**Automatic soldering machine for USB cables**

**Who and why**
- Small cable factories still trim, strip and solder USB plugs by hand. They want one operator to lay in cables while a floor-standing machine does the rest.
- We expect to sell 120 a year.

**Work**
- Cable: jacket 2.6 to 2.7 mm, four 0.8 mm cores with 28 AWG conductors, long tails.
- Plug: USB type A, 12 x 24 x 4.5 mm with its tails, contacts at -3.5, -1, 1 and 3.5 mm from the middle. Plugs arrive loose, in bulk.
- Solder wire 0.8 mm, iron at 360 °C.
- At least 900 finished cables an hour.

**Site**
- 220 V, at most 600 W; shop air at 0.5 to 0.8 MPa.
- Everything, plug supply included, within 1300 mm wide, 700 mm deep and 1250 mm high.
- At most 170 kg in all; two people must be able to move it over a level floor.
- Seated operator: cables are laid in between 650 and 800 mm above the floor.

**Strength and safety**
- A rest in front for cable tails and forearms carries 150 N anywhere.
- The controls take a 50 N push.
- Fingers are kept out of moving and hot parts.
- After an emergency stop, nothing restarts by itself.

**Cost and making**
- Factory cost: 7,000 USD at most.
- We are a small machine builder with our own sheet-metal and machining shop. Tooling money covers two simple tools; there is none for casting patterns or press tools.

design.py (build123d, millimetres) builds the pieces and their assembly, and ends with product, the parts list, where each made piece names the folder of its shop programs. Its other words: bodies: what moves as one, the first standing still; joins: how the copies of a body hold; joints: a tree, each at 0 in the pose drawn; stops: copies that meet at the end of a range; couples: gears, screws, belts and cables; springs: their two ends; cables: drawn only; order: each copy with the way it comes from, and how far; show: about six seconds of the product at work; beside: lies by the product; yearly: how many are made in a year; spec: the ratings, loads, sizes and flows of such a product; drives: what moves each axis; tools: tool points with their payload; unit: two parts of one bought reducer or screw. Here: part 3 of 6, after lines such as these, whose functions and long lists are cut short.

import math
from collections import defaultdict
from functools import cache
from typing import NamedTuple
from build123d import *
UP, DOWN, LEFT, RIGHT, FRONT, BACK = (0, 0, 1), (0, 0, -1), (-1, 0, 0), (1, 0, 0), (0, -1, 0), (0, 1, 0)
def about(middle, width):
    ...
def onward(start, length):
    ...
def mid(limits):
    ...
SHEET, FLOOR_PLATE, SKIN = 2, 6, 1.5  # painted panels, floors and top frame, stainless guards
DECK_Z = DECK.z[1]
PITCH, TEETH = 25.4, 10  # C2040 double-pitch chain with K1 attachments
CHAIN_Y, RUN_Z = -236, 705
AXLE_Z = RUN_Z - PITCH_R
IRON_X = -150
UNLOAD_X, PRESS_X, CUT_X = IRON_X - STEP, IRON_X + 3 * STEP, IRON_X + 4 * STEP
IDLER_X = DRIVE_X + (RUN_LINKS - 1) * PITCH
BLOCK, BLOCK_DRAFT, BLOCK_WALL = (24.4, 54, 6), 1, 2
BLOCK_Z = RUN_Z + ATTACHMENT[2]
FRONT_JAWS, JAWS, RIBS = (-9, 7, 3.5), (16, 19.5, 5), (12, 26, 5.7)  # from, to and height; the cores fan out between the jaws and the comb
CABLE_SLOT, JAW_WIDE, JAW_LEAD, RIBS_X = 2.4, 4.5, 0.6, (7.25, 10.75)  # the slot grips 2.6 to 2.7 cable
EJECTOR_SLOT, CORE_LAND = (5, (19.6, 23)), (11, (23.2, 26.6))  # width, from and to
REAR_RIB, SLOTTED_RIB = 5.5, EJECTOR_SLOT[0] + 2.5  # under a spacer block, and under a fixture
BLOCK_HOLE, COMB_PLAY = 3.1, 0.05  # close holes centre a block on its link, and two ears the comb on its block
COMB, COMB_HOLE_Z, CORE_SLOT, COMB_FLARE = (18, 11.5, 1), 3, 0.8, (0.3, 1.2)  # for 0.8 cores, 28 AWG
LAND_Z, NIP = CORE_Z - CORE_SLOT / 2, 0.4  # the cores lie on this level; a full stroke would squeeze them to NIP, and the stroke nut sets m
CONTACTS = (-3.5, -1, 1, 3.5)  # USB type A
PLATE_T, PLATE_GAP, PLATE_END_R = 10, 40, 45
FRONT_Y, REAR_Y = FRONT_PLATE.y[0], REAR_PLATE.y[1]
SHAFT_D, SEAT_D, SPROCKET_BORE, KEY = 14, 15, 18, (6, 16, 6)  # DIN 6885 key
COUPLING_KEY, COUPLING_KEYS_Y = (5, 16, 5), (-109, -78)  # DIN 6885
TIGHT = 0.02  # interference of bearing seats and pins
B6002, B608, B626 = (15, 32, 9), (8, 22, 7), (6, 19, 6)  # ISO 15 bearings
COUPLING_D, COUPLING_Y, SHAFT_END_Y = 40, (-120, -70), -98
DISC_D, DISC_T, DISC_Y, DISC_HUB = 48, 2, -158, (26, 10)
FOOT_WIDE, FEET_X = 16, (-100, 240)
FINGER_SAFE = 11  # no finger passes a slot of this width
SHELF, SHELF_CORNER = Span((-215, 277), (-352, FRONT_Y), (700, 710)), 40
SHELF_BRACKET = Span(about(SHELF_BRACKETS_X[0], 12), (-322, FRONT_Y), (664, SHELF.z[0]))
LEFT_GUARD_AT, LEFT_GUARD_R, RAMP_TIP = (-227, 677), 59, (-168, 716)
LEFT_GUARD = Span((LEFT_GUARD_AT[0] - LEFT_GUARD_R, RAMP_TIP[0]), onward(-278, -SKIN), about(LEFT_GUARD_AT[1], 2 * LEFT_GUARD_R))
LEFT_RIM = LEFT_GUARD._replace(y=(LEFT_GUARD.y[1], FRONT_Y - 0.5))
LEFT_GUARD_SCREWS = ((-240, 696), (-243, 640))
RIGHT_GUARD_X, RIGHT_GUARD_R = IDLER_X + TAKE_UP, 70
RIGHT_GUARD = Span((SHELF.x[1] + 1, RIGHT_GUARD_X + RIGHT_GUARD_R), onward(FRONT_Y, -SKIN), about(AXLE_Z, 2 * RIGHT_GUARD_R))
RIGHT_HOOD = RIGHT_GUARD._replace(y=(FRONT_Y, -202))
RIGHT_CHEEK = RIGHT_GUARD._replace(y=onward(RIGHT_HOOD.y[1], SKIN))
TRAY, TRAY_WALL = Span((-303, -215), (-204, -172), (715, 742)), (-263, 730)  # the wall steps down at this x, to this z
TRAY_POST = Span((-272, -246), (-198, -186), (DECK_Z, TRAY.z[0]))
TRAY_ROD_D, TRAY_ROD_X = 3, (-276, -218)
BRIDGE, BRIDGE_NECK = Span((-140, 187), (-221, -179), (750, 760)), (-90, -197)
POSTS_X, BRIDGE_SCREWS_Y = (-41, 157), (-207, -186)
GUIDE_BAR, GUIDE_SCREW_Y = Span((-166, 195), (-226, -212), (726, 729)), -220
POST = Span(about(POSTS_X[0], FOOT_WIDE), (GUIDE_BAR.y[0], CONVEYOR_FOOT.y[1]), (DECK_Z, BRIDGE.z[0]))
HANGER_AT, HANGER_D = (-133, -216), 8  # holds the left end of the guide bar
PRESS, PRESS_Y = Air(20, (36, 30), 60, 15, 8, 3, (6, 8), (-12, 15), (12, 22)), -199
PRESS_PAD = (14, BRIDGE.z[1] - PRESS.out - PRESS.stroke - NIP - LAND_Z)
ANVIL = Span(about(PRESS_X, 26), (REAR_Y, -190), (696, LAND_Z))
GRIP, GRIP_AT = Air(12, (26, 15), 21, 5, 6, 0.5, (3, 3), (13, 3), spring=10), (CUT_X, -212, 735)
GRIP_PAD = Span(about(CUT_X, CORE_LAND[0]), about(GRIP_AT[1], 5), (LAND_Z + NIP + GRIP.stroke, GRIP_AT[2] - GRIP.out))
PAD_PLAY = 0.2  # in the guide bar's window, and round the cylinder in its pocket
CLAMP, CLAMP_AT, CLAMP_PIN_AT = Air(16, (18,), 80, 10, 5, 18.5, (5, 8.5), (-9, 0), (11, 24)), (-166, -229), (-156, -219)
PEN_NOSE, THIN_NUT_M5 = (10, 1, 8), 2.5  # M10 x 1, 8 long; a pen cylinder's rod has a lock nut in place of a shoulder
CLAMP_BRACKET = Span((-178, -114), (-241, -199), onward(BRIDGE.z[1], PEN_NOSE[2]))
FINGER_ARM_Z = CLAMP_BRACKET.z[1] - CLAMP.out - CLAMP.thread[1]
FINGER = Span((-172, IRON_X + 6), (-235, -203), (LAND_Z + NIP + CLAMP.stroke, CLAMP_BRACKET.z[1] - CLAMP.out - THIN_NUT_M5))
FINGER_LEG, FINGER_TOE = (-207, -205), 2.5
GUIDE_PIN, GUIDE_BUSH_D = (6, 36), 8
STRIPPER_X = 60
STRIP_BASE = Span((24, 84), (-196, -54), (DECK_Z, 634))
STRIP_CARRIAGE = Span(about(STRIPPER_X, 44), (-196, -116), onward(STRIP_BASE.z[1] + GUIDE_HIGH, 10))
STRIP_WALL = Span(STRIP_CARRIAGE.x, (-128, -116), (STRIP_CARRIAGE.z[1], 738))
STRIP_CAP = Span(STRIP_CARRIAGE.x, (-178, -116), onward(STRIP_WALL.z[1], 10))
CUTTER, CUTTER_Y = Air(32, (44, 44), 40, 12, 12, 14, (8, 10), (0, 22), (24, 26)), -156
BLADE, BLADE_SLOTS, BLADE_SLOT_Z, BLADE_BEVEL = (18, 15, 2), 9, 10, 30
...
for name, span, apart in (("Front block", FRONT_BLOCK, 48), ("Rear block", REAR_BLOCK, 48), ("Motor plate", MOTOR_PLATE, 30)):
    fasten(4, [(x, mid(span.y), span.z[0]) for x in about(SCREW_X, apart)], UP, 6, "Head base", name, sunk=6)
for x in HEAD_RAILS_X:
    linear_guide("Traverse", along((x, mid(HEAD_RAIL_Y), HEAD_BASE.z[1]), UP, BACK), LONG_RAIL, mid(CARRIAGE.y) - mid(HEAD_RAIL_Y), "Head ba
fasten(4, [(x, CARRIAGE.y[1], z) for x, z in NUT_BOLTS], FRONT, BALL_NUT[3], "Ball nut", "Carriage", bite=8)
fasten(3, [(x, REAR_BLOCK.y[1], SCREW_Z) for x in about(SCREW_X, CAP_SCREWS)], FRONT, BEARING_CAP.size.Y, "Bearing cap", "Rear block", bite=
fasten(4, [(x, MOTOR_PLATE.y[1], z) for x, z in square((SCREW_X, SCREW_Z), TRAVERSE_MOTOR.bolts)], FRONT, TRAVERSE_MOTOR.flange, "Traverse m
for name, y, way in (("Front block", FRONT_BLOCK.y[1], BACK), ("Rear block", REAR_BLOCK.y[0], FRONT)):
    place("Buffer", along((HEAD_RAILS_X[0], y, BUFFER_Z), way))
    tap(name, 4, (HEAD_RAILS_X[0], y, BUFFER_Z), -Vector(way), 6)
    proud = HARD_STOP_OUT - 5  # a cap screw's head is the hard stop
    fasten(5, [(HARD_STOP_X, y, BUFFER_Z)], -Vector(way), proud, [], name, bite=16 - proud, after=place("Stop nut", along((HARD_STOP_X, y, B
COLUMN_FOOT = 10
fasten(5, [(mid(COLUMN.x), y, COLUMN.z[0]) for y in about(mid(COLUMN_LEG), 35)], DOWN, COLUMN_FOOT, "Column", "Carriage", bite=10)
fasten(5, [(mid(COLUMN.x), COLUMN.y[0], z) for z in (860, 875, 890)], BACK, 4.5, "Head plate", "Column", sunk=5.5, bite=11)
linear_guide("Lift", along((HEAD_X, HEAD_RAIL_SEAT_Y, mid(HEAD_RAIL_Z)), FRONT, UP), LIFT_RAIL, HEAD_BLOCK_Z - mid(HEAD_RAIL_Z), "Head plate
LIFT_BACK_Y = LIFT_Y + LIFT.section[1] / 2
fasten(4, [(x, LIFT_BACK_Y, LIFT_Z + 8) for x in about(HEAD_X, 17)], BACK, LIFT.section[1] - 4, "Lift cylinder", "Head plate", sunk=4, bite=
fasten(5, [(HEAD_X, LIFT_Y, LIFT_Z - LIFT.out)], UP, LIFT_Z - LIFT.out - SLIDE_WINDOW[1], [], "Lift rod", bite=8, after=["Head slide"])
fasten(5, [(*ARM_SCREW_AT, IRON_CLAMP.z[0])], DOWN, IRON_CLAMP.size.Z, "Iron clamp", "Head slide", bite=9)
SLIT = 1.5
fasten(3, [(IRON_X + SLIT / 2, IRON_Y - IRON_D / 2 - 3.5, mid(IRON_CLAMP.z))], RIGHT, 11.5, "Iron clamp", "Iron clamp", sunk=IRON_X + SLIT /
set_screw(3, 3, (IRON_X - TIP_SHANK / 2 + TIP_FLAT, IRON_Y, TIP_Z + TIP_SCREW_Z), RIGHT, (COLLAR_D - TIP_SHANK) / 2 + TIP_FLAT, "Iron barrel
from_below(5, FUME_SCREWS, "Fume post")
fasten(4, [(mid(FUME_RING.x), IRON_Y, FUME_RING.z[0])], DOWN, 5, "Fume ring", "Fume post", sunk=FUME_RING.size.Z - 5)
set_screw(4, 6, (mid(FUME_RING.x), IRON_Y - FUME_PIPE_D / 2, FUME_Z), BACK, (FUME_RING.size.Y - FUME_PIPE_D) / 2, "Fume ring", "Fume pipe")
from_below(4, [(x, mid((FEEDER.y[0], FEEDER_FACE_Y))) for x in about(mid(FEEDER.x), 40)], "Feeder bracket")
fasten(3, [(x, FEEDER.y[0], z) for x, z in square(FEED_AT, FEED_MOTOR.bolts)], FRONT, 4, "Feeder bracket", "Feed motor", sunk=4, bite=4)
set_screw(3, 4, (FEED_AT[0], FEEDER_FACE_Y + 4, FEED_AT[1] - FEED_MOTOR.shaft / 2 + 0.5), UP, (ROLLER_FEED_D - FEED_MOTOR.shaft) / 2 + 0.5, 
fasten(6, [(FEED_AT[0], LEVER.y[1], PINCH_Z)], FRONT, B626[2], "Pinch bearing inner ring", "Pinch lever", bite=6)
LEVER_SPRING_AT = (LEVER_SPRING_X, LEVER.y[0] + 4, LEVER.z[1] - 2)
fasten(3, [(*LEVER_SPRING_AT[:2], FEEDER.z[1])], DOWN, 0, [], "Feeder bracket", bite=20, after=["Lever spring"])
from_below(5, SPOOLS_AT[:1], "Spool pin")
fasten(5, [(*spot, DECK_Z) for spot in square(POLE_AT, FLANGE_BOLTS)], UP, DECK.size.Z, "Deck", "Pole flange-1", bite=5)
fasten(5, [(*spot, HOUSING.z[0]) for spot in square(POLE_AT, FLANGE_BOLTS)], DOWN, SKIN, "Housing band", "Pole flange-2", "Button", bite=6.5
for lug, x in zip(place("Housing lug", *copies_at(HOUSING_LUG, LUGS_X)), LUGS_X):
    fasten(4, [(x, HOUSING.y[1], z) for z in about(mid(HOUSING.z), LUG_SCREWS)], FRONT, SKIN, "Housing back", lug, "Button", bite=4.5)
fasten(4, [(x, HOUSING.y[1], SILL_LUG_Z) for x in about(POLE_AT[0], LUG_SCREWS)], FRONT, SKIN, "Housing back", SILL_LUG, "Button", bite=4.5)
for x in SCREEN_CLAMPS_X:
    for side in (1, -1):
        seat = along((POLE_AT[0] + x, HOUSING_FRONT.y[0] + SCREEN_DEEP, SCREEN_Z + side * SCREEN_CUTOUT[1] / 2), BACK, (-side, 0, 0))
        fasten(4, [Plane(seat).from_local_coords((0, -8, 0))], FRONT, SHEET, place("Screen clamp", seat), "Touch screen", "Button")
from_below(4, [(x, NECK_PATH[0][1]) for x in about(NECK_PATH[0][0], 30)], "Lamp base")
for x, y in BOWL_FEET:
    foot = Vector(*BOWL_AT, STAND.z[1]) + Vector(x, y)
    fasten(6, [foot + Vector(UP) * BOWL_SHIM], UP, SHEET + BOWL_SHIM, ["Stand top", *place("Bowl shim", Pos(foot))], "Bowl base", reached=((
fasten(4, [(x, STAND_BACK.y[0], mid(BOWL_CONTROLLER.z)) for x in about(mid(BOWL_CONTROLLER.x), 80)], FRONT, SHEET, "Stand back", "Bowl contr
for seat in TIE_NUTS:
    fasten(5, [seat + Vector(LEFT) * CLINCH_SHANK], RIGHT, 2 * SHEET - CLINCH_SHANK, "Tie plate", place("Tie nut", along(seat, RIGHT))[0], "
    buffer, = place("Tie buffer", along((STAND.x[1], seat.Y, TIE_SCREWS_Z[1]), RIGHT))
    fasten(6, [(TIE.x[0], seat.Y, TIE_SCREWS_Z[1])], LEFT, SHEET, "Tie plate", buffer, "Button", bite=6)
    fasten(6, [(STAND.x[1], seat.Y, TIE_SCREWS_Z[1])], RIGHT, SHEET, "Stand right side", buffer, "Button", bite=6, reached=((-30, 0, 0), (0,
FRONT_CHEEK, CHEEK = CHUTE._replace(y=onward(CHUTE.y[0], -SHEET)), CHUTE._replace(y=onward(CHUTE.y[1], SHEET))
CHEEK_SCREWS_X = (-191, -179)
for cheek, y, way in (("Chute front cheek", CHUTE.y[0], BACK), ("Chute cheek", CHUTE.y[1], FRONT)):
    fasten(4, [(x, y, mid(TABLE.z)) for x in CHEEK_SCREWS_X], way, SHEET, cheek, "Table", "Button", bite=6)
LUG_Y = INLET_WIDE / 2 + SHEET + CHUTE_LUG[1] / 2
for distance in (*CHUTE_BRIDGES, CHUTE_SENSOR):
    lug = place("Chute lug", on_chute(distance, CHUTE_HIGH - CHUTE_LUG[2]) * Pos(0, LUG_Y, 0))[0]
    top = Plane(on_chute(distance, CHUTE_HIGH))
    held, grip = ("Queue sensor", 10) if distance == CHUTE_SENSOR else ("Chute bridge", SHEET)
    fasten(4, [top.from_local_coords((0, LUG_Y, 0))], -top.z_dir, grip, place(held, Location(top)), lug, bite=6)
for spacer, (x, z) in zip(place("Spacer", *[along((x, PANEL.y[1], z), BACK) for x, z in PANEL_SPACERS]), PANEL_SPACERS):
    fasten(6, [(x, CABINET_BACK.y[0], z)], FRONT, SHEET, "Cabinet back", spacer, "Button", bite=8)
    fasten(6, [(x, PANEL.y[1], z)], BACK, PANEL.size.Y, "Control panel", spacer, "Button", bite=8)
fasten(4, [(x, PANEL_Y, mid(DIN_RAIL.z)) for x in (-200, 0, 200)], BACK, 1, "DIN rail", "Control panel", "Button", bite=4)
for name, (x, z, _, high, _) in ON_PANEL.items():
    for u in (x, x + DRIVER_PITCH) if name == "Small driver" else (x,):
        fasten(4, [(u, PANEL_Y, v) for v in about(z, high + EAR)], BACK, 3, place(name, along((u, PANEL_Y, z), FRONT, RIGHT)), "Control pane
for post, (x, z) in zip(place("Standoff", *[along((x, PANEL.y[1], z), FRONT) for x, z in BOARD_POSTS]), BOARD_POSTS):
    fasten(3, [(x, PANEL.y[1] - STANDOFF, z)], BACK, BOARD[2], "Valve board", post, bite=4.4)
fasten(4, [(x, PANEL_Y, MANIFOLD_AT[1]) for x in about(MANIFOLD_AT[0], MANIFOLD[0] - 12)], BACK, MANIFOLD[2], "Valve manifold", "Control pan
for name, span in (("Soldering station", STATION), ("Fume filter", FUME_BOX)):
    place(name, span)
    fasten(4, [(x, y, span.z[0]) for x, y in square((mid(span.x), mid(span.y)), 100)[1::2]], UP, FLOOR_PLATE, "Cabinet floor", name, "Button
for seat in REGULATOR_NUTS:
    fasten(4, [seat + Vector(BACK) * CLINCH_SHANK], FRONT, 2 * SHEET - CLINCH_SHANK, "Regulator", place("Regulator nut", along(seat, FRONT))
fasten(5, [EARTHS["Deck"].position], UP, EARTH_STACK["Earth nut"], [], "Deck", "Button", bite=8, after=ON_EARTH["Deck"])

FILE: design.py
def keyseat(key, at, floor, way=-1):
    """A seat in a shaft along z; it opens toward -y, or toward +y."""
    with BuildSketch(Plane.XZ.offset(-way * floor)) as seat:
        with Locations((0, at)):
            SlotOverall(key[1], key[0], rotation=90)
    extrude(seat.sketch, amount=-way * key[2], mode=Mode.SUBTRACT)


def make_drive_shaft():
    half, seat = PLATE_GAP / 2, PLATE_GAP / 2 + B6002[2]
    with BuildPart() as shaft:
        turn(stepped((SEAT_D + TIGHT / 2, -seat, -half), (SPROCKET_BORE - 0.02, -half, half), (SEAT_D + TIGHT / 2, half, seat + 1), (SHAFT_D - 0.02, seat + 1, SHAFT_END_Y - CHAIN_Y), lead=0.5))
        keyseat(KEY, KEY_Y - CHAIN_Y, SPROCKET_BORE / 2 - KEY_DEEP)
        keyseat(COUPLING_KEY, COUPLING_KEYS_Y[0] - CHAIN_Y, SHAFT_D / 2 - COUPLING_KEY_DEEP)
        with Locations((0, DISC_FLAT - SHAFT_D / 2, DISC_SCREW_Y - CHAIN_Y)):  # flat for the disc's set screw
            Box(SHAFT_D, 2, DISC_FLAT_LONG, align=(Align.CENTER, Align.MAX, Align.CENTER), mode=Mode.SUBTRACT)
    return shaft.part


def make_index_disc():  # one slot for each step
    with BuildPart() as disc:
        turn(stepped((DISC_D, 0, DISC_T), (DISC_HUB[0], DISC_T, DISC_T + DISC_HUB[1]), bore=SHAFT_D))
        with BuildSketch():
            with PolarLocations(DISC_D / 2, TEETH // 2, start_angle=90):
                SlotOverall(14, 3.5)
        extrude(amount=DISC_T, mode=Mode.SUBTRACT)
        screw_holes(disc, "Index disc")
    return disc.part


def make_idler_axle():
    with BuildPart() as axle:
        turn(stepped((SEAT_D - 0.02, -AXLE_LONG / 2, AXLE_LONG / 2), lead=0.5))
        screw_holes(axle, "Idler axle")
    return axle.part


def make_idler_sleeve():
    with BuildPart() as sleeve:
        turn(stepped((20, 0, PLATE_GAP / 2 - B6002[2]), bore=SEAT_D + 0.1, lead=0.3))
    return sleeve.part


SCREW_SEAT_Z = 3  # the chain screws' heads bear here


def block_cores(fixture=False):
    """What the mould's core takes out of a block's underside"""
    with BuildSketch() as pockets:
        RectangleRounded(BLOCK[0] - 2 * BLOCK_WALL, BLOCK[1] - 2 * BLOCK_WALL, 1)
        Rectangle(BLOCK_WALL + 1, BLOCK[1], mode=Mode.SUBTRACT)
        with GridLocations(0, PITCH, 1, 2):
            Rectangle(BLOCK[0], BLOCK_WALL, mode=Mode.SUBTRACT)
            RegularPolygon(COUNTERBORE[3] / 2 + 1.5, 8, major_radius=False, rotation=22.5, mode=Mode.SUBTRACT)
        with Locations((0, BLOCK[1] / 2)):
            Rectangle(SLOTTED_RIB if fixture else REAR_RIB, 22, mode=Mode.SUBTRACT)
    return [Solid.extrude_taper(face, (0, 0, BLOCK[2] - BLOCK_WALL - 0.5), BLOCK_DRAFT) for face in pockets.sketch.faces()]


def standing(x, y, high, level=BLOCK[2]):
    """Two drafted lugs on a block, one each side of its middle."""
    with BuildSketch(Plane.XY.offset(level)) as lugs:
        for side in (-1, 1):
            window(sorted(side * u for u in x), y)
    extrude(lugs.sketch, amount=high, taper=BLOCK_DRAFT)


def bevel(x, y, z):
    """Takes a V along y off the top edges that it meets; its point lies at x and z."""
    with BuildSketch(Plane.XZ.offset(-y[1])) as vee:
        outline([(x, z), (x + 3, z + 3), (x - 3, z + 3)])
    extrude(vee.sketch, amount=y[1] - y[0], mode=Mode.SUBTRACT)


def block_skin(fixture):
    """What the mould's cavity forms: the block and its screw holes, with a fixture's jaws, ribs, land and ears."""
    top, rear = BLOCK[2], BLOCK[1] / 2
    with BuildPart() as skin:
        with BuildSketch():
            Rectangle(*BLOCK[:2])
        extrude(amount=top, taper=BLOCK_DRAFT)
        if fixture:
            for *y, high in (FRONT_JAWS, JAWS):
                standing(onward(CABLE_SLOT / 2, JAW_WIDE), y, high)
                bevel(0, y, top + high - CABLE_SLOT / 2 - JAW_LEAD)
            for *y, high in (FRONT_JAWS, RIBS):
                standing(RIBS_X, y, high)
            for side in (-1, 1):  # the ribs run in under the guide bar on these
                bevel(side * RIBS_X[1], RIBS[:2], top + RIBS[2] - 1)
            standing((COMB[0] / 2 + COMB_PLAY, BLOCK[0] / 2 - 0.7), (rear - 1, rear + COMB[2]), top - 0.5, level=0)
            with BuildSketch(Plane.XY.offset(top)):
                window(about(0, CORE_LAND[0]), CORE_LAND[1])
            extrude(amount=LAND_Z - BLOCK_Z - top, taper=BLOCK_DRAFT)
            with BuildSketch():
                window(about(0, EJECTOR_SLOT[0]), EJECTOR_SLOT[1])
            extrude(amount=top, taper=-BLOCK_DRAFT / 2, mode=Mode.SUBTRACT)
        for y in about(0, PITCH):
            turn([(0, 0), (BLOCK_HOLE, 0), (BLOCK_HOLE, SCREW_SEAT_Z), (COUNTERBORE[3] - 0.1, SCREW_SEAT_Z), (COUNTERBORE[3] + 0.1, top), (0, top)], Pos(0, y, 0), Mode.SUBTRACT)
    return skin.part


def make_fixture():
    with BuildPart() as fixture:
        add(block_skin(True))
        add(block_cores(True), mode=Mode.SUBTRACT)
        screw_holes(fixture, "Fixture")
    return fixture.part


def make_spacer_block():
    with BuildPart() as blank:
        add(block_skin(False))
        add(block_cores(), mode=Mode.SUBTRACT)
    return blank.part


def make_comb():  # holds the four cores at the pitch of the plug's contacts
    wide, high, thick = COMB
    with BuildPart() as comb:
        with BuildSketch():
            outline([(-wide / 2, 0, 1), (wide / 2, 0, 1), (wide / 2, high - 3), (wide / 2 - 3, high), (3 - wide / 2, high), (-wide / 2, high - 3)])
            half = [(CORE_SLOT / 2, LAND_Z - BLOCK_Z), (CORE_SLOT / 2, high - COMB_FLARE[1]), (CORE_SLOT / 2 + COMB_FLARE[0], high)]
            for x in CONTACTS:
                outline([(x + u, v) for u, v in half] + [(x - u, v) for u, v in half[::-1]], Mode.SUBTRACT)
        extrude(amount=thick)
        screw_holes(comb, "Comb")
    return comb.part


def make_shelf():
    with BuildPart() as shelf:
        with BuildSketch(face_of(SHELF, "z")):
            (left, right), (front, back) = SHELF.x, SHELF.y
            outline([(left, front, SHELF_CORNER), (right, front, SHELF_CORNER), (right, back), (left, back)])
        extrude(amount=SHELF.size.Z)
        screw_holes(shelf, "Shelf")
    return shelf.part


def make_shelf_bracket():
    with BuildPart() as bracket:
        with BuildSketch(face_of(SHELF_BRACKET, "x")):
            (front, back), (low, high) = SHELF_BRACKET.y, SHELF_BRACKET.z
            outline([(back, low), (back, high), (front, high), (front, high - 12), (back - 18, low)])
        extrude(amount=SHELF_BRACKET.size.X)
        screw_holes(bracket, "Shelf bracket")
    return bracket.part


def left_guard_edge(radius):
    """From the ramp's tip over the top and round the sprocket; the ramp peels finished cables out of their fixtures."""
    reach = math.dist(RAMP_TIP, LEFT_GUARD_AT)
    crest = math.degrees(math.atan2(RAMP_TIP[1] - LEFT_GUARD_AT[1], RAMP_TIP[0] - LEFT_GUARD_AT[0]) + math.acos(LEFT_GUARD_R / reach))
    inward = Vector(polar((0, 0), radius - LEFT_GUARD_R, crest))
    return tuple(Vector(RAMP_TIP) + inward)[:2], *(polar(LEFT_GUARD_AT, radius, angle) for angle in (crest, 180, 270))


def make_left_guard():
    tip, crest, far, bottom = left_guard_edge(LEFT_GUARD_R)
    over_shelf = SHELF.z[1] + 1
    with BuildPart() as guard:
        with BuildSketch(face_of(LEFT_GUARD, "y")):
            with BuildLine():
                ThreePointArc(crest, far, bottom)
                Polyline(bottom, (bottom[0], over_shelf), (tip[0], over_shelf), tip, crest)
            make_face()
            with Locations((LEFT_GUARD_SCREWS[0][0] - 9, LEFT_GUARD_SCREWS[0][1])):
                SlotCenterToCenter(18, CLEARANCE[4], mode=Mode.SUBTRACT)
        extrude(amount=SKIN)
        screw_holes(guard, "Left guard")
    return guard.part


def make_left_rim():
    outer, inner = left_guard_edge(LEFT_GUARD_R), left_guard_edge(LEFT_GUARD_R - SKIN)
    with BuildPart() as rim:
        with BuildSketch(face_of(LEFT_RIM, "y")):
            with BuildLine():
                ThreePointArc(*outer[1:])
                ThreePointArc(*inner[1:])
                Polyline(outer[1], outer[0], inner[0], inner[1])
                Line(outer[3], inner[3])
            make_face()
        extrude(amount=LEFT_RIM.size.Y)
    return rim.part


def make_guard_spacer():
    with BuildPart() as spacer:
        turn(stepped((10, 0, FRONT_Y - LEFT_GUARD.y[1]), bore=CLEARANCE[4], lead=0.3))
    return spacer.part


def right_guard_shape(radius, mode=Mode.ADD):
    with BuildSketch() as shape:
        with Locations((RIGHT_GUARD_X, AXLE_Z)):
            Circle(radius)
        window(onward(RIGHT_GUARD_X, -radius), about(AXLE_Z, 2 * radius))
        window(onward(RIGHT_GUARD.x[0], -radius), about(AXLE_Z, 3 * radius), mode=Mode.SUBTRACT)
    add(shape.sketch, mode=mode)


def make_right_guard():
    with BuildPart() as guard:
        with BuildSketch(face_of(RIGHT_GUARD, "y")):
            right_guard_shape(RIGHT_GUARD_R)
            window((IDLER_X + SEAT_D, IDLER_X + 48), about(AXLE_Z, FINGER_SAFE), 3, Mode.SUBTRACT)  # shows the jack screw
        extrude(amount=SKIN)
        screw_holes(guard, "Right guard")
    return guard.part


def make_right_hood():
    with BuildPart() as hood:
        with BuildSketch(face_of(RIGHT_HOOD, "y")):
            right_guard_shape(RIGHT_GUARD_R)
            right_guard_shape(RIGHT_GUARD_R - SKIN, Mode.SUBTRACT)
        extrude(amount=RIGHT_HOOD.size.Y)
    return hood.part


def make_right_cheek():  # closes the hood behind the idler
    with BuildPart() as cheek:
        with BuildSketch(face_of(RIGHT_CHEEK, "y")):
            right_guard_shape(RIGHT_GUARD_R)
        extrude(amount=SKIN)
    return cheek.part


def make_tray():  # carries the soldered plug away from the unloader
    with BuildPart() as tray:
        with BuildSketch(face_of(TRAY, "x")):
            folded([(TRAY.y[0], TRAY.z[0]), (TRAY.y[1], TRAY.z[0], 2 * SKIN), (TRAY.y[1], TRAY.z[1])], SKIN)
        extrude(amount=TRAY.size.X)
        mill_away(TRAY, x=(TRAY_WALL[0], TRAY.x[1]), z=(TRAY_WALL[1], TRAY.z[1]))
        screw_holes(tray, "Tray")
    return tray.part


def make_tray_rod():
    with BuildPart() as rod:
        turn(stepped((TRAY_ROD_D, 0, TRAY_ROD_X[1] - TRAY_ROD_X[0])))
    return rod.part


def make_tray_post():
    with BuildPart() as post:
        slab(TRAY_POST)
        screw_holes(post, "Tray post")
    return post.part


# ================================================================ bridge, core press and core clamp
def make_bridge_post():  # the cores pass through its throat
    (front, back), (low, high) = POST.y, POST.z
    throat, nose = -188, GUIDE_BAR.z[1]
    with BuildPart() as post:
        with BuildSketch(face_of(POST, "x")):
            outline([(REAR_Y, low), (back, low), (back, high), (front + 12, high), (front + 12, nose + POST_NOSE, 2.7), (front, nose + POST_NOSE), (front, nose),
                     (throat, nose, 6.5), (throat, 700, 6.5), (REAR_Y, 700)])
        extrude(amount=FOOT_WIDE)
        screw_holes(post, "Bridge post")
    return post.part


def make_bridge():
    (left, right), (front, back) = BRIDGE.x, BRIDGE.y
    with BuildPart() as bridge:
        with BuildSketch(face_of(BRIDGE, "z")):
            outline([(left, front), (right, front), (right, back), (BRIDGE_NECK[0], back), (*BRIDGE_NECK, 6.5), (left, BRIDGE_NECK[1])])
            with Locations([(x, y) for x in POSTS_X for y in BRIDGE_SCREWS_Y]):
                SlotOverall(17, CLEARANCE[5], mode=Mode.SUBTRACT)
            with Locations((PRESS_X, PRESS_Y)):
                Circle(PRESS_PAD[0] / 2 + 1, mode=Mode.SUBTRACT)
        extrude(amount=BRIDGE.size.Z)
        with BuildSketch(face_of(BRIDGE, "z")):
            with Locations(GRIP_AT[:2]):
                RectangleRounded(*[side + 2 * PAD_PLAY for side in GRIP.section], 3 + PAD_PLAY)
        extrude(amount=GRIP_TOP_Z - BRIDGE.z[0], mode=Mode.SUBTRACT)
        screw_holes(bridge, "Bridge")
    return bridge.part


def make_guide_bar():  # keeps the cables in their fixtures and, just clear of their ribs, the fixtures on the chain
    (left, right), (front, back), lobe = GUIDE_BAR.x, GUIDE_BAR.y, GRIP_PAD.y[1] + PAD_PLAY + GUIDE_BAR.size.Z
    with BuildPart() as bar:
        with BuildSketch(face_of(GUIDE_BAR, "z")):
            outline([(left, front, 2), (right - 26, front, 40), (right, back - 4, 2), (right, back),
                     (CUT_X + 15, back, 2), (CUT_X + 9, lobe, 2), (CUT_X - 9, lobe, 2), (CUT_X - 15, back, 2), (left, back, 2)])
            with Locations(GRIP_AT[:2]):  # takes the strip pull off the grip's rod
                RectangleRounded(GRIP_PAD.size.X + 2 * PAD_PLAY, GRIP_PAD.size.Y + 2 * PAD_PLAY, 0.5, mode=Mode.SUBTRACT)
        extrude(amount=GUIDE_BAR.size.Z)
        screw_holes(bar, "Guide bar")
    return bar.part


def make_grip_pad():  # squeezes the cores on the fixture's land while they are stripped
    with BuildPart() as pad:
        slab(GRIP_PAD, 1)
        screw_holes(pad, "Grip pad")
    return pad.part


def make_bar_hanger():
    with BuildPart() as hanger:
        turn(stepped((HANGER_D, 0, BRIDGE.z[0] - GUIDE_BAR.z[1]), bore=CLEARANCE[3], lead=0.3))
    return hanger.part


def make_anvil():
    (left, right), (low, high) = ANVIL.x, ANVIL.z
    with BuildPart() as anvil:
        with BuildSketch(face_of(ANVIL, "y")):
            outline([(left, low), (right, low), (right, high - 3), (right - 5, high), (left + 5, high), (left, high - 3)])
        extrude(amount=ANVIL.size.Y)
        mill_away(ANVIL, y=onward(REAR_Y, 1), z=(BLOCK_Z - 1, high))  # the combs' screws pass here
        screw_holes(anvil, "Anvil")
    return anvil.part


def make_press_pad():  # levels the cores that the blades have bent
    with BuildPart() as pad:
        turn(stepped((PRESS_PAD[0], 0, PRESS_PAD[1]), lead=0.5))
        screw_holes(pad, "Press pad")
    return pad.part


def make_clamp_bracket():
    (left, right), (front, back) = CLAMP_BRACKET.x, CLAMP_BRACKET.y
    with BuildPart() as bracket:
        with BuildSketch(face_of(CLAMP_BRACKET, "z")):
            outline([(left, front, 10), (-154, front, 10), (-154, BRIDGE.y[0] - 3, 4.5), (BRIDGE.x[0], BRIDGE.y[0]), (right, BRIDGE.y[0]), (right, back), (BRIDGE.x[0], back), (BRIDGE.x[0], -213, 4.5), (left, -213, 10)])
            with Locations(CLAMP_PIN_AT):
                Circle((GUIDE_BUSH_D - TIGHT) / 2, mode=Mode.SUBTRACT)
        extrude(amount=CLAMP_BRACKET.size.Z)
        screw_holes(bracket, "Clamp bracket")
    return bracket.part


def make_clamp_finger():  # holds the cores behind the comb while the solder freezes
    (left, right), (front, back) = FINGER.x, FINGER.y
    with BuildPart() as finger:
        with BuildSketch(face_of(FINGER, "z", FINGER_ARM_Z)):
            outline([(left, front, 3), (left + 12, front, 3), (right, -219), (right, FINGER_LEG[1]), (IRON_X - 6, FINGER_LEG[1]), (left, -223)])
            with Locations(CLAMP_PIN_AT):
                Circle((GUIDE_PIN[0] - TIGHT) / 2, mode=Mode.SUBTRACT)
        extrude(amount=FINGER.z[1] - FINGER_ARM_Z)
        block(FINGER, x=about(IRON_X, 12), y=FINGER_LEG)
        block(FINGER, x=about(IRON_X, 12), y=(FINGER_LEG[0], back), z=onward(FINGER.z[0], FINGER_TOE))  # its toe reaches over the plug track's land
        screw_holes(finger, "Clamp finger")
    return finger.part


# ================================================================ stripper
def plain_block(span, piece):
    """A squared block that only has screw holes."""
    with BuildPart() as squared:
        slab(span)
        screw_holes(squared, piece)
    return squared.part


def make_strip_base():
    with BuildPart() as base:
        slab(STRIP_BASE)
        for spot in JAW_SCREWS:
            drill(STRIP_BASE, KEY_HOLE, (*spot, DECK_Z), UP, STRIP_BASE.size.Z)
        screw_holes(base, "Strip base")
    return base.part


def make_strip_carriage():
    return plain_block(STRIP_CARRIAGE, "Strip carriage")


def make_strip_wall():
    return plain_block(STRIP_WALL, "Strip wall")


def make_strip_bracket():
    return plain_block(STRIP_BRACKET, "Strip bracket")


def make_strip_cap():
    with BuildPart() as cap:
        slab(STRIP_CAP)
        drill(STRIP_CAP, CUTTER.rod + 2, (STRIPPER_X, CUTTER_Y, STRIP_CAP.z[0]), UP, STRIP_CAP.size.Z)
        screw_holes(cap, "Strip cap")
    return cap.part


def make_ram():  # reaches forward under the bridge
    with BuildPart() as ram:
        slab(RAM)
        mill_away(RAM, y=(STRIP_CAP.y[0] - 1, RAM.y[1]), z=(STRIP_CAP.z[1] - CUTTER.out, RAM.z[1]))
        mill_away(RAM, y=onward(RAM.y[0], 8), z=(RAM.z[0], UPPER_EDGE_Z + 3))
        screw_holes(ram, "Ram")
    return ram.part


def make_lower_jaw():  # the blades stand on its ledge, which gives their height
    with BuildPart() as jaw:
        slab(LOWER_JAW)
        mill_away(LOWER_JAW, y=(LOWER_JAW.y[0], CUT_Y), z=(LOWER_EDGE_Z - BLADE[1], LOWER_JAW.z[1]))
        mill_away(LOWER_JAW, y=(CUT_Y + 9, LOWER_JAW.y[1]), z=(678, LOWER_JAW.z[1]))
        screw_holes(jaw, "Lower jaw")
    return jaw.part


BLADE_SLOT = (CLEARANCE[3] + SHEAR_OVERLAP + 0.4, CLEARANCE[3])


def blade_blank():
    with BuildPart() as blank:
        with BuildSketch():
            half, (run, rise) = BLADE[0] / 2, BLADE_RAMP
            outline([(-half, rise), (run - half, 0), (half - run, 0), (half, rise), (half, BLADE[1]), (-half, BLADE[1])])
            with Locations([(x, BLADE_SLOT_Z) for x in about(0, BLADE_SLOTS)]):
                SlotOverall(*BLADE_SLOT, rotation=90, mode=Mode.SUBTRACT)
        extrude(amount=BLADE_T)
    return blank.part


def make_blade():
    with BuildPart() as blade:
        add(blade_blank())
        with BuildSketch(Plane.YZ):
            outline([(0, 0), (BLADE_T / math.tan(math.radians(BLADE_BEVEL)), BLADE_T), (0, BLADE_T)])
        extrude(amount=BLADE[0], both=True, mode=Mode.SUBTRACT)
    return blade.part


def make_blade_shim():  # its thickness sets the strip length
    with BuildPart() as shim:
        with BuildSketch():
            RectangleRounded(BLADE[0], 8, 1)
        extrude(amount=BLADE_T)
        screw_holes(shim, "Blade shim")
    return shim.part


def make_stop_post():
    with BuildPart() as post:
        slab(STOP_POST)
        drill(STOP_POST, STOP_ROD_D + 0.1, (STOP_ROD_AT[0], STOP_POST.y[0], STOP_ROD_AT[1]), BACK, STOP_POST.size.Y)
        screw_holes(post, "Stop post")
    return post.part


def make_stop_rod():  # ends the strip pull
    with BuildPart() as rod:
        turn(stepped((STOP_ROD_D, 0, STOP_ROD_Y[1] - STOP_ROD_Y[0])))
    return rod.part


def make_scrap_tray():  # its tall wall stops what the jet blows off the blades
    (left, right), (low, high) = SCRAP_TRAY.x, SCRAP_TRAY.z
    with BuildPart() as tray:
        with BuildSketch(face_of(SCRAP_TRAY, "y")):
            folded([(left, SCRAP_RIM_Z), (left, low, 2 * SKIN), (right, low, 2 * SKIN), (right, high)], SKIN)
        extrude(amount=SCRAP_TRAY.size.Y)
        mill_away(SCRAP_TRAY, y=(SCRAP_TRAY.y[0], SCRAP_NOTCH[0]), z=(SCRAP_NOTCH[1], high))
    return tray.part


def make_scrap_tray_end():
    (left, right), (low, high) = SCRAP_END.x, SCRAP_END.z
    with BuildPart() as end:
        with BuildSketch(face_of(SCRAP_END, "y")):
            outline([(left, low, 2 * SKIN), (right, low, 2 * SKIN), (right, high), (left, high, 6)])
        extrude(amount=SKIN)
    return end.part


# ================================================================ plug track, shuttle and unloader
def make_table():
    (left, right), (front, back), (wing_x, wing_y) = TABLE.x, TABLE.y, TABLE_WING
    edge, key_side, key_end = TABLE_KEY[0], TABLE_KEY[1] - KEY_PLAY, REAR_Y - KEYWAY_DEEP + 0.5
    with BuildPart() as table:
        with BuildSketch(face_of(TABLE, "z")):
            outline([(edge, key_end, 1), (key_side, key_end, 1), (key_side, front, 3.5), (right, front), (right, wing_y), (wing_x, wing_y, 6.5), (wing_x, back),
                     (edge, back), (edge, CHUTE.y[1], 3.5), (left, CHUTE.y[1]), (left, CHUTE.y[0]), (edge, CHUTE.y[0], 3.5)])
        extrude(amount=TABLE.size.Z)
        screw_holes(table, "Table")
    return table.part


def make_table_leg():
    return plain_block(TABLE_LEG, "Table leg")


def make_plug_track():  # plugs enter from the left and are pushed forward to the open nest
    above_floor = (PLUG_FLOOR_Z, PLUG_TRACK.z[1])
    with BuildPart() as track:
        slab(PLUG_TRACK)
        mill_away(PLUG_TRACK, x=about(IRON_X, CHANNEL_WIDE), y=(NEST_END_Y, PLUG_TRACK.y[1]), z=above_floor)
        mill_away(PLUG_TRACK, x=(PLUG_TRACK.x[0], IRON_X), y=CHUTE.y, z=above_floor)
        mill_away(PLUG_TRACK, x=(PLUG_TRACK.x[0], IRON_X + CHANNEL_WIDE / 2), y=(NEST_WALL_Y, NEST_END_Y), z=above_floor)  # the soldered plug leaves to the left
        mill_away(PLUG_TRACK, y=(NEST_WALL_Y, FENCE_END_Y), z=above_floor)
        mill_away(PLUG_TRACK, y=(PLUG_TRACK.y[0], FENCE_END_Y), z=(LAND_Z, PLUG_TRACK.z[1]))
        with BuildSketch(face_of(PLUG_TRACK, "y", NEST_WALL_Y)):  # lifts the arriving cores onto the land
            right = PLUG_TRACK.x[1]
            outline([(right - LAND_LEAD, LAND_Z), (right, LAND_Z - LAND_LEAD), (right, LAND_Z)])
        extrude(amount=NEST_WALL_Y - PLUG_TRACK.y[0], mode=Mode.SUBTRACT)
        screw_holes(track, "Plug track")
    return track.part


def make_track_cover():
    with BuildPart() as cover:
        with BuildSketch(face_of(TRACK_COVER, "z")):
            window(TRACK_COVER.x, TRACK_COVER.y, 2)
            window(about(IRON_X, PUSHER_LUG[0] + 0.6), (PUSHER_LUG[1][0] - SHUTTLE.stroke - 4, TRACK_COVER.y[1] + 5), 2, Mode.SUBTRACT)
        extrude(amount=SHEET)
        screw_holes(cover, "Track cover")
    return cover.part


def make_pusher():  # its tongue centres the plug and holds it down; its tapered nose cams the next plug back, and its flank holds the queue
    (tip, tail), face, (lead, taper) = PUSHER.y, PUSHER_FACE_Y, NOSE_LEAD
    half = [(TONGUE[0] / 2 - lead, tip), (TONGUE[0] / 2, tip + 2 * lead), (TONGUE[0] / 2, face), (PLUG[0] / 2, face + taper), (PLUG[0] / 2, tail)]
    tongue = onward(PLUG_FLOOR_Z + TONGUE_Z, TONGUE[2])
    with BuildPart() as pusher:
        with BuildSketch(face_of(PUSHER, "z")):
            outline([(IRON_X + u, y) for u, y in half] + [(IRON_X - u, y) for u, y in half[::-1]])
        extrude(amount=PLUG[2])
        for z in ((PUSHER.z[0], tongue[0]), (tongue[1], PUSHER.z[1])):
            mill_away(PUSHER, y=(tip, face), z=z)
        block(PUSHER, x=about(IRON_X, PUSHER_LUG[0]), y=PUSHER_LUG[1])
        screw_holes(pusher, "Pusher")
    return pusher.part


def make_shuttle_bracket():
    return plain_block(SHUTTLE_BRACKET, "Shuttle bracket")


def make_dross_cup():  # a closed box; the jet blows the spent solder in through its window
    (left, right), (front, back), (wide, sill) = DROSS_CUP.x, DROSS_CUP.y, DROSS_WINDOW
    with BuildPart() as cup:
        slab(DROSS_CUP, 3)
        with BuildSketch(face_of(DROSS_CUP, "z", DROSS_FLOOR_Z)):
            window((left + DROSS_WALL, right - DROSS_BACK), (front + DROSS_WALL, back - DROSS_WALL), 4.5)
        extrude(amount=DROSS_CUP.z[1] - DROSS_FLOOR_Z, mode=Mode.SUBTRACT)
        mill_away(DROSS_CUP, x=(left, mid((left, right - DROSS_BACK))), y=about(AIR_JET_AT[1], wide), z=(sill, DROSS_CUP.z[1]))
        screw_holes(cup, "Dross cup")
    return cup.part


def make_dross_lid():
    with BuildPart() as lid:
        slab(DROSS_LID, 3)
        screw_holes(lid, "Dross lid")
    return lid.part


def make_nozzle_holder():
    with BuildPart() as holder:
        slab(NOZZLE_HOLDER)
        screw_holes(holder, "Nozzle holder")
        drill(NOZZLE_HOLDER, NOZZLE_D + 0.1, (NOZZLE_X, NOZZLE_HOLDER.y[0], NOZZLE_Z), BACK, NOZZLE_HOLDER.size.Y)
    return holder.part


NOZZLE_LEG, NOZZLE_REACH = NOZZLE_END_Y - NOZZLE_MOUTH[1] - NOZZLE_BEND_R, NOZZLE_X - NOZZLE_MOUTH[0] - NOZZLE_BEND_R


def make_solder_nozzle():
    with BuildPart() as nozzle:
        with BuildLine(Plane.YZ):
            Line((0, 0), (0, -NOZZLE_LEG))
            bend = CenterArc((-NOZZLE_BEND_R, -NOZZLE_LEG), NOZZLE_BEND_R, 0, -90)
            Line(bend @ 1, bend @ 1 + (bend % 1) * NOZZLE_REACH)
        with BuildSketch():
            Circle(NOZZLE_D / 2)
            Circle(NOZZLE_D / 2 - NOZZLE_WALL, mode=Mode.SUBTRACT)
        sweep()
    return nozzle.part


def make_unloader_seat():
    return plain_block(UNLOADER_SEAT, "Unloader seat")


def make_unloader_fork():  # the ejector on its tail runs in the rear plate and keeps it square
    with BuildPart() as fork:
        with BuildSketch(face_of(FORK, "x")):
            folded([(FORK.y[1], FORK.z[1]), (FORK.y[0], FORK.z[1], 2 * SKIN), (FORK.y[0], FORK.z[0])], SKIN)
        extrude(amount=FORK.size.X)
        mill_away(FORK, x=about(UNLOAD_X, 7), y=onward(FORK.y[1], -5))
        screw_holes(fork, "Unloader fork")
    return fork.part


def make_ejector():  # rises through the fixture and lifts the cable out of the jaws, while the fork lifts the plug
    (front, back), (low, high) = EJECTOR.y, EJECTOR.z
    with BuildPart() as ejector:
        with BuildSketch(face_of(EJECTOR, "x")):
            outline([(front, low, 2), (back, low), (back, low + EJECTOR_ARM), (front + EJECTOR_TINE, low + EJECTOR_ARM, 3), (front + EJECTOR_TINE, high, 0.8), (front, high, 0.8)])
        extrude(amount=SHEET)
    return ejector.part


# ================================================================ soldering head
def make_head_base():
    return plain_block(HEAD_BASE, "Head base")


def bearing_block(span, piece, bearings):
    with BuildPart() as housing:
        slab(span)
        drill(span, B608[1] - 4, (SCREW_X, span.y[0], SCREW_Z), BACK, span.size.Y)
        drill(span, B608[1] - TIGHT / 2, (SCREW_X, span.y[1], SCREW_Z), FRONT, bearings * B608[2], lead=0.4)
        screw_holes(housing, piece)
    return housing.part


def make_front_block():
    return bearing_block(FRONT_BLOCK, "Front block", bearings=1)


def make_rear_block():  # two bearings, held between its lip and the cap, take the thrust
    return bearing_block(REAR_BLOCK, "Rear block", bearings=2)


def make_bearing_cap():  # bears on the outer ring only
    with BuildPart() as cap:
        with BuildSketch(face_of(BEARING_CAP, "y")):
            window(BEARING_CAP.x, BEARING_CAP.z, 4)
            with Locations((SCREW_X, SCREW_Z)):
                Circle(B608[1] / 2 - 2, mode=Mode.SUBTRACT)
        extrude(amount=BEARING_CAP.size.Y)
        screw_holes(cap, "Bearing cap")
    return cap.part


def make_motor_plate():
    with BuildPart() as plate:
        slab(MOTOR_PLATE)
        drill(MOTOR_PLATE, TRAVERSE_MOTOR.pilot + 0.1, (SCREW_X, MOTOR_PLATE.y[0], SCREW_Z), BACK, MOTOR_PLATE.size.Y)
        screw_holes(plate, "Motor plate")
    return plate.part

def make_carriage():
    with BuildPart() as carriage:
        slab(CARRIAGE._replace(z=onward(CARRIAGE.z[0], CARRIAGE_WING)))
        block(CARRIAGE, x=about(SCREW_X, CARRIAGE_BOSS))
        block(CARRIAGE, x=(SCREW_X - CARRIAGE_BOSS / 2, COLUMN.x[0]), z=onward(CARRIAGE.z[1], COLUMN_SHOULDER))  # the column is set square against this
        drill(CARRIAGE, BALL_NUT[0] + 0.2, (SCREW_X, CARRIAGE.y[1], SCREW_Z), FRONT, CARRIAGE.size.Y)
        screw_holes(carriage, "Carriage")
    return carriage.part


def make_column():
    (front, back), (low, high), (leg_front, leg_back), foot = COLUMN.y, COLUMN.z, COLUMN_LEG, COLUMN.z[0] + COLUMN_FOOT
    with BuildPart() as column:
        with BuildSketch(face_of(COLUMN, "x")):
            outline([(CARRIAGE.y[0], low), (back, low), (back, foot), (leg_back, foot, 3.2), (leg_back, high, 30), (front, high), (front, COLUMN_ARM_Z),
                     (leg_front, COLUMN_ARM_Z, 12), (leg_front, foot, 3.2), (CARRIAGE.y[0], foot)])
        extrude(amount=COLUMN.size.X)
        screw_holes(column, "Column")
    return column.part


def make_head_plate():
    web = (SLIDE.x[0], HEAD_PLATE.x[1])
    with BuildPart() as plate:
        with BuildSketch(face_of(HEAD_PLATE, "y")):
            (left, right), (low, high) = HEAD_PLATE.x, HEAD_PLATE.z
            outline([(left, low), (right, low), (right, high), (web[0], high), (web[0], STOP_LUG_TOP, 8.5), (left, STOP_LUG_TOP)])
        extrude(amount=HEAD_PLATE.y[1] - HEAD_RAIL_SEAT_Y)
        block(HEAD_PLATE, x=web, y=(LIFT_BACK_Y, HEAD_PLATE.y[1]), z=(LIFT_Z, HEAD_PLATE.z[1]))
        block(HEAD_PLATE, x=(HEAD_PLATE.x[0], SLIDE.x[0] - 1), z=(HEAD_PLATE.z[0], STOP_LUG_TOP))  # the shock absorber lands here
        screw_holes(plate, "Head plate")
    return plate.part


def make_head_slide():
    with BuildPart() as slide:
        block(SLIDE, y=(SLIDE_FACE_Y, SLIDE.y[1]), z=(SLIDE.z[0], SLIDE_TOP))
        block(SLIDE, y=onward(SLIDE_FACE_Y, 6))
        block(SLIDE, x=(SLIDE.x[0], ARM_SCREW_AT[0] + 6), z=(SLIDE.z[0], IRON_CLAMP.z[0]))  # the iron's arm sits on this boss
        with BuildSketch(face_of(SLIDE, "y")):
            window(about(HEAD_X, 18), SLIDE_WINDOW, 4.5)
        extrude(amount=SLIDE.y[1] - SLIDE_FACE_Y, mode=Mode.SUBTRACT)
        drill(SLIDE, SLIDE_HOLE[0], (SLIDE_HOLE[1], SLIDE_FACE_Y, SLIDE_HOLE[2]), BACK, SLIDE.y[1] - SLIDE_FACE_Y)
        drill(SLIDE, 9, (HEAD_X, LIFT_Y, SLIDE.z[0]), UP, SLIDE_WINDOW[0] - SLIDE.z[0] + 1)
        drill(SLIDE, 5.3, (HEAD_X, LIFT_Y, SLIDE_TOP), DOWN, SLIDE_TOP - SLIDE_WINDOW[1] + 1)
        drill(SLIDE, FLOAT_SPRING["outer"] + 0.5, (HEAD_X, LIFT_Y, SLIDE_TOP), DOWN, SLIDE_TOP - SPRING_SEAT_Z)
        screw_holes(slide, "Head slide")
    return slide.part


def make_iron_clamp():
    (left, right), (front, back), head = IRON_CLAMP.x, IRON_CLAMP.y, 2 * IRON_X - IRON_CLAMP.x[0]
    notch = SLIDE.x[0] - ARM_SET - 2.5
    with BuildPart() as clamp:
        with BuildSketch(face_of(IRON_CLAMP, "z")):
            outline([(left, front), (head, front), (head, SLIDE.y[0], 4.5), (right, SLIDE.y[0]), (right, SLIDE_FACE_Y), (notch, SLIDE_FACE_Y, 2.2), (notch, back), (left, back)])
            with Locations(ARM_SCREW_AT):
                SlotCenterToCenter(2 * ARM_SET, CLEARANCE[5], mode=Mode.SUBTRACT)
            with Locations((IRON_X, IRON_Y)):
                Circle(IRON_D / 2, mode=Mode.SUBTRACT)
            window(about(IRON_X, SLIT), (front - 1, IRON_Y), mode=Mode.SUBTRACT)
        extrude(amount=IRON_CLAMP.size.Z)
        screw_holes(clamp, "Iron clamp")
    return clamp.part


def coil_spring(spring, fitted):
    with BuildPart() as coil:
        turn(stepped((spring["outer"], 0, fitted), bore=spring["outer"] - 2 * spring["wire"]))
    return coil.part


def make_float_spring():  # limits the force at the tip
    return coil_spring(FLOAT_SPRING, FLOAT_NUT_Z - SPRING_SEAT_Z)


def make_fume_post():
    return plain_block(FUME_POST, "Fume post")


def make_fume_ring():
    (front, back), (low, high) = FUME_RING.y, FUME_RING.z
    with BuildPart() as ring:
        with BuildSketch(face_of(FUME_RING, "x")):
            outline([(front, low), (back, low), (back, high, 11), (front, high, 11)])
            with Locations((IRON_Y, FUME_Z)):
                Circle(FUME_PIPE_D / 2 + 0.1, mode=Mode.SUBTRACT)
        extrude(amount=FUME_RING.size.X)
        screw_holes(ring, "Fume ring")
    return ring.part


def make_fume_pipe():
    with BuildPart() as pipe:
        turn(stepped((FUME_PIPE_D, 0, FUME_PIPE_X[1] - FUME_PIPE_X[0]), bore=FUME_PIPE_D - 2 * SKIN))
    return pipe.part


# ================================================================ solder feeder
def make_feeder_bracket():
    behind = (FEEDER_FACE_Y, FEEDER.y[1])
    with BuildPart() as bracket:
        block(FEEDER, y=(FEEDER.y[0], FEEDER_FACE_Y))
        for side in (-1, 1):  # wire guides
            block(FEEDER, x=onward(FEED_AT[0] + side * WIRE_GUIDE[0], side * WIRE_GUIDE[1]), y=behind, z=(FEED_AT[1] - 3, LEVER.z[0] - 1))
        drill(FEEDER, 3, (FEED_AT[0] + sum(WIRE_GUIDE), WIRE_Y, WIRE_Z), LEFT, WIRE_GUIDE[1])
        block(FEEDER, x=(LEVER_SPRING_X - 6, FEEDER.x[1]), y=onward(FEEDER_FACE_Y, 10), z=(LEVER_LUG_Z, FEEDER.z[1]))
        drill(FEEDER, FEED_MOTOR.pilot + 0.1, (FEED_AT[0], FEEDER.y[0], FEED_AT[1]), BACK, 3)
        drill(FEEDER, 8, (FEED_AT[0], FEEDER.y[0], FEED_AT[1]), BACK, FEEDER_FACE_Y - FEEDER.y[0])
        screw_holes(bracket, "Feeder bracket")
    return bracket.part


FEED_ROLLER_LONG = 15.5


def make_feed_roller():  # knurled where the wire runs
    with BuildPart() as roller:
        turn(stepped((ROLLER_FEED_D, 0, FEED_ROLLER_LONG), bore=FEED_MOTOR.shaft + 0.02, lead=0.3))
        screw_holes(roller, "Feed roller")
    return roller.part


def make_pinch_lever():
    with BuildPart() as lever:
        with BuildSketch(face_of(LEVER, "y", LEVER.y[1] - 0.7)):
            window(LEVER.x, LEVER.z, 3)
            with Locations((LEVER_PIVOT_X, PINCH_Z)):
                Circle(LEVER_BORE / 2, mode=Mode.SUBTRACT)
        extrude(amount=LEVER.size.Y - 0.7)
        turn(stepped((9, 0, 0.7)), along(Vector(FEED_AT[0], LEVER.y[1], PINCH_Z) - LEVER.origin, FRONT))  # bears on the inner ring only
        drill(LEVER, LEVER_SPRING["outer"] + 0.5, (*LEVER_SPRING_AT[:2], LEVER.z[1]), DOWN, LEVER.z[1] - LEVER_SPRING_AT[2])
        screw_holes(lever, "Pinch lever")
    return lever.part


def make_lever_spring():
    return coil_spring(LEVER_SPRING, LEVER_LUG_Z - LEVER_SPRING_AT[2])


def make_spool_pin():
    with BuildPart() as pin:
        turn(stepped((SPOOL_PIN[0], 0, SPOOL_PIN[1]), lead=1))
        screw_holes(pin, "Spool pin")
    return pin.part


# ================================================================ operator panel
POLE_LONG = HOUSING.z[0] - DECK_Z - 4  # its ends lie 2 inside the flanges, where they are welded


def make_pole():
    with BuildPart() as pole:
        turn(stepped((POLE_D, 0, POLE_LONG), bore=POLE_D - 2 * POLE_WALL))
    return pole.part


def make_pole_flange():
    with BuildPart() as flange:
        turn(stepped((FLANGE_D, 0, FLANGE_T), bore=POLE_D + 0.3))
        screw_holes(flange, "Pole flange")
    return flange.part


def make_housing_band():
    (left, right), (low, high), seam = HOUSING.x, HOUSING.z, POLE_AT[0] + 60
    with BuildPart() as band:
        with BuildSketch(face_of(HOUSING, "y")):
            folded([(seam + 0.2, low), *[(x, z, HOUSING_CORNER) for x, z in ((right, low), (right, high), (left, high), (left, low))], (seam, low)], SKIN)
        extrude(amount=HOUSING.size.Y)
        drill(HOUSING, POLE_D - 2 * POLE_WALL, (*POLE_AT, low), UP, SKIN)
        drill(HOUSING, BUTTON_D + 0.2, (*BUZZER_AT, high), DOWN, SKIN)
        screw_holes(band, "Housing band")
    return band.part


def make_housing_front():
    with BuildPart() as front:
        with BuildSketch(face_of(HOUSING_FRONT, "y")):
            window(HOUSING.x, HOUSING.z, HOUSING_CORNER)
            window(about(POLE_AT[0], SCREEN_CUTOUT[0]), about(SCREEN_Z, SCREEN_CUTOUT[1]), 1, Mode.SUBTRACT)
            with Locations((BUTTONS_X, BUTTON_Z)), GridLocations(BUTTON_PITCH, 0, 5, 1):
                Circle(BUTTON_D / 2 + 0.1, mode=Mode.SUBTRACT)
        extrude(amount=SKIN)
    return front.part


def make_housing_back():
    with BuildPart() as back:
        with BuildSketch(face_of(HOUSING_BACK, "y")):
            window(HOUSING.x, HOUSING.z, HOUSING_CORNER)
        extrude(amount=SKIN)
        screw_holes(back, "Housing back")
    return back.part


def make_housing_lug():
    return plain_block(HOUSING_LUG, "Housing lug")


def make_valve_board():
    with BuildPart() as board:
        with BuildSketch():
            Rectangle(*BOARD[:2])
        extrude(amount=BOARD[2])
        screw_holes(board, "Valve board")
    return board.part


# ================================================================ chute
CHUTE_LINE = [(CHUTE.x[0], CHUTE_TOP_Z), (CHUTE_BROW_X, CHUTE_TOP_Z, CHUTE_BEND_R), (CHUTE_KNEE_X, PLUG_FLOOR_Z, CHUTE_BEND_R), (CHUTE.x[1], PLUG_FLOOR_Z)]  # top of its floor


def make_chute_floor():
    with BuildPart() as floor:
        with BuildSketch(face_of(CHUTE, "y")):
            folded(beside(CHUTE_LINE, -SHEET), SHEET)
        extrude(amount=INLET_WIDE)
    return floor.part


def make_chute_strip():  # keeps the plugs from riding over each other; its mouth is turned up
    (x, z), *line = beside(CHUTE_LINE, CHUTE_HIGH - SHEET)
    long, angle = STRIP_FLARE
    with BuildPart() as strip:
        with BuildSketch(face_of(CHUTE, "y", FEED_Y + 4)):
            folded([(x, z + long * math.tan(math.radians(angle))), (x + long, z, 20), *line], SHEET)
        extrude(amount=8)
    return strip.part


def chute_cheek(span, out):
    """A side of the chute; its upper end is bent away from the plugs, toward +y if out is 1."""
    (long, angle), mouth, face = CHEEK_FLARE, CHUTE.x[0], span.y[0]
    bend, low = mouth + long, CHUTE_TOP_Z - SHEET - 1
    with BuildPart() as cheek:
        with BuildSketch(face_of(span, "y")):
            folded(beside([(bend + 1, CHUTE_TOP_Z), *CHUTE_LINE[1:]], low - CHUTE_TOP_Z), CHUTE.z[1] - low)
            window((TABLE.x[0], -174), (TABLE.z[0] - 2, PLUG_FLOOR_Z + 3))
            with Locations([(x, mid(TABLE.z)) for x in CHEEK_SCREWS_X]):  # the floor is set level with the plug track in these slots
                SlotOverall(CLEARANCE[4] + 2, CLEARANCE[4], rotation=90, mode=Mode.SUBTRACT)
        extrude(amount=SHEET)
        with BuildSketch(face_of(span, "z", low)):
            folded([(mouth, face + out * long * math.tan(math.radians(angle))), (bend, face, SHEET * (2 if out > 0 else 1)), (bend + 1, face)], SHEET)
        extrude(amount=CHUTE.z[1] - low)
    return cheek.part


def make_chute_cheek():
    return chute_cheek(CHEEK, 1)


def make_chute_front_cheek():
    return chute_cheek(FRONT_CHEEK, -1)


def make_bowl_shim():
    with BuildPart() as shim:
        with BuildSketch():
            Circle(BOWL_FOOT[0] / 2)
        extrude(amount=BOWL_SHIM)
        screw_holes(shim, "Bowl shim")
    return shim.part


def make_chute_lug():
    with BuildPart() as lug:
        Box(*CHUTE_LUG, align=(Align.CENTER, Align.CENTER, Align.MIN))
        screw_holes(lug, "Chute lug")
    return lug.part


def make_chute_bridge():
    with BuildPart() as bridge:
        with BuildSketch():
            window(about(0, CHUTE_LUG[0]), (-3, LUG_Y + CHUTE_LUG[1] / 2), 1.5)
        extrude(amount=SHEET)
        screw_holes(bridge, "Chute bridge")
    return bridge.part


# ================================================================ bought parts
def make_screw(name):
    head, d, length = SCREWS[name]
    shank = [(0, -length), (0.8 * d, -length), (d, 0.12 * d - length)]
    socket = {"Cap": (0.8 * d, d, 0.55 * d), "Button": (0.62 * d, 0.55 * d, 0.35 * d), "Flat": (0.62 * d, 0, 0.4 * d), "Set": (0.5 * d, 0, 0.4 * d)}.get(head)
    with BuildPart() as screw:
        if head == "Cap":
            turn([*shank, (d, 0), (CAP_HEAD[d], 0), (CAP_HEAD[d], 0.9 * d), (0.9 * CAP_HEAD[d], d), (0, d)])
        elif head == "Button":
            across = 10.5 if d == 6 else 1.9 * d
            turn([*shank, (d, 0), (across, 0), (across, 0.08 * d), (0.9 * across, 0.22 * d), (0.45 * across, 0.55 * d), (0, 0.55 * d)])
        elif head == "Flat":
            turn([*shank, (d, -0.62 * d), (2.24 * d, 0), (0, 0)])
        elif head == "Set":
            turn([*shank, (d, 0), (0, 0)])
        else:
            turn([(0, -length), (0.4, -length), (d, 0.8 * d - length), (d, 0), (4.2, 0), (4.2, 1), (2.8, 1.8), (0, 1.8)])
        if socket:
            hexagon(socket[0], socket[1], -socket[2], Mode.SUBTRACT)
    return screw.part


def make_nut(d, across, high):
    with BuildPart() as nut:
        hexagon(across, 0, high)
        turn(stepped((d, 0, high)), mode=Mode.SUBTRACT)
    return nut.part


def make_round(*steps, bore=0, lead=0, piece=None):
    """Washers, pins, rings and other plain turned parts."""
    with BuildPart() as part:
        turn(stepped(*steps, bore=bore, lead=lead))
        if piece:
            screw_holes(part, piece)
    return part.part


def make_ring(size, outer):
    bore, outside, wide = size
    race = bore + 0.32 * (outside - bore)
    return make_round((outside, 0, wide), bore=race + 0.1) if outer else make_round((race, 0, wide), bore=bore)


PISTON = 8


def piston_seat(air):
    """Where the piston's front lies when the rod is in."""
    return (air.long - PISTON + air.stroke) / 2


def switch_side(air):
    """The way that the switch faces, in the cylinder's own coordinates."""
    x, y = air.switch
    return Vector(math.copysign(1, x), 0) if abs(x) == air.section[0] / 2 else Vector(0, math.copysign(1, y))


def groove_of(air):
    return (2 * REED[1], REED[0]) if switch_side(air).X else (REED[0], 2 * REED[1])


def switch_z(air):
    """It senses the piston with the rod in, or as drawn."""
    return piston_seat(air) + PISTON / 2 - air.stroke * air.drawn_out


def make_switch(air):
    with BuildPart() as switch:
        if len(air.section) == 1:  # on a band
            turn(stepped((air.section[0] + 1.6, *about(switch_z(air), 6)), bore=air.section[0]))
        with Locations(Vector(*air.switch, switch_z(air)) + switch_side(air) * (REED[1] / 2 * (1 if len(air.section) == 1 else -1))):
            Box(*REED)
    return switch.part


def make_cylinder(name, air):
    with BuildPart() as body:
        if len(air.section) == 1:
            turn(stepped((PEN_NOSE[0], -PEN_NOSE[2], 0), (air.section[0], 0, air.long)))
        else:
            with BuildSketch():
                RectangleRounded(*air.section, 3)
                with Locations(air.switch, *[-Vector(air.switch)] * second_groove(air), *[(x, y) for x in about(0, 24) for y in about(0, air.section[1]) if air in (PRESS, LIFT)]):  # switch grooves
                    Rectangle(*groove_of(air), mode=Mode.SUBTRACT)
            extrude(amount=air.long)
        barrel = min(air.bore, air.section[-1] - 4)
        turn(stepped((barrel, piston_seat(air) - air.stroke, piston_seat(air) + PISTON)), mode=Mode.SUBTRACT)
        turn(stepped((air.rod + 0.1, -PEN_NOSE[2], air.long if air.adjuster else piston_seat(air))), mode=Mode.SUBTRACT)
        screw_holes(body, f"{name} cylinder")
    return body.part


def make_rod(name, air):
    seat, (size, length), tail = piston_seat(air) - air.stroke * air.drawn_out, air.thread, air.long + air.stroke
    with BuildPart() as rod:
        turn(stepped((air.rod, -air.out, seat), (min(air.bore, air.section[-1] - 4) - 0.1, seat, seat + PISTON)))
        if length > 0:
            turn(stepped((size, -air.out - length, -air.out)))
        if air.adjuster:
            nut, long = air.adjuster
            turn(stepped((air.rod, seat, tail), (nut, tail, tail + long), (0.7 * air.rod, tail + long, tail + long + 12)))
            hexagon(0.8 * nut, tail + long, 4)
        if length < 0:
            screw_holes(rod, f"{name} rod")
    return rod.part


def make_elbow(stem=True):
    with BuildPart() as elbow:
        turn(stepped((9, 2, 12), bore=0 if stem else 5))
        turn(stepped((8, 3, ELBOW_LONG - 2), (9, ELBOW_LONG - 2, ELBOW_LONG)), along((0, 0, ELBOW_AT), RIGHT))
        if stem:
            turn(stepped((5, -2.5, 0), (8, 0, 2)))
    return elbow.part


def make_needle():
    with BuildPart() as needle:
        turn(stepped((5, -2.5, 0), (8, 0, 2), (5, 2, 12), (7, 12, 17), (3, 17, 24), (5.5, 24, 28)))
    return needle.part
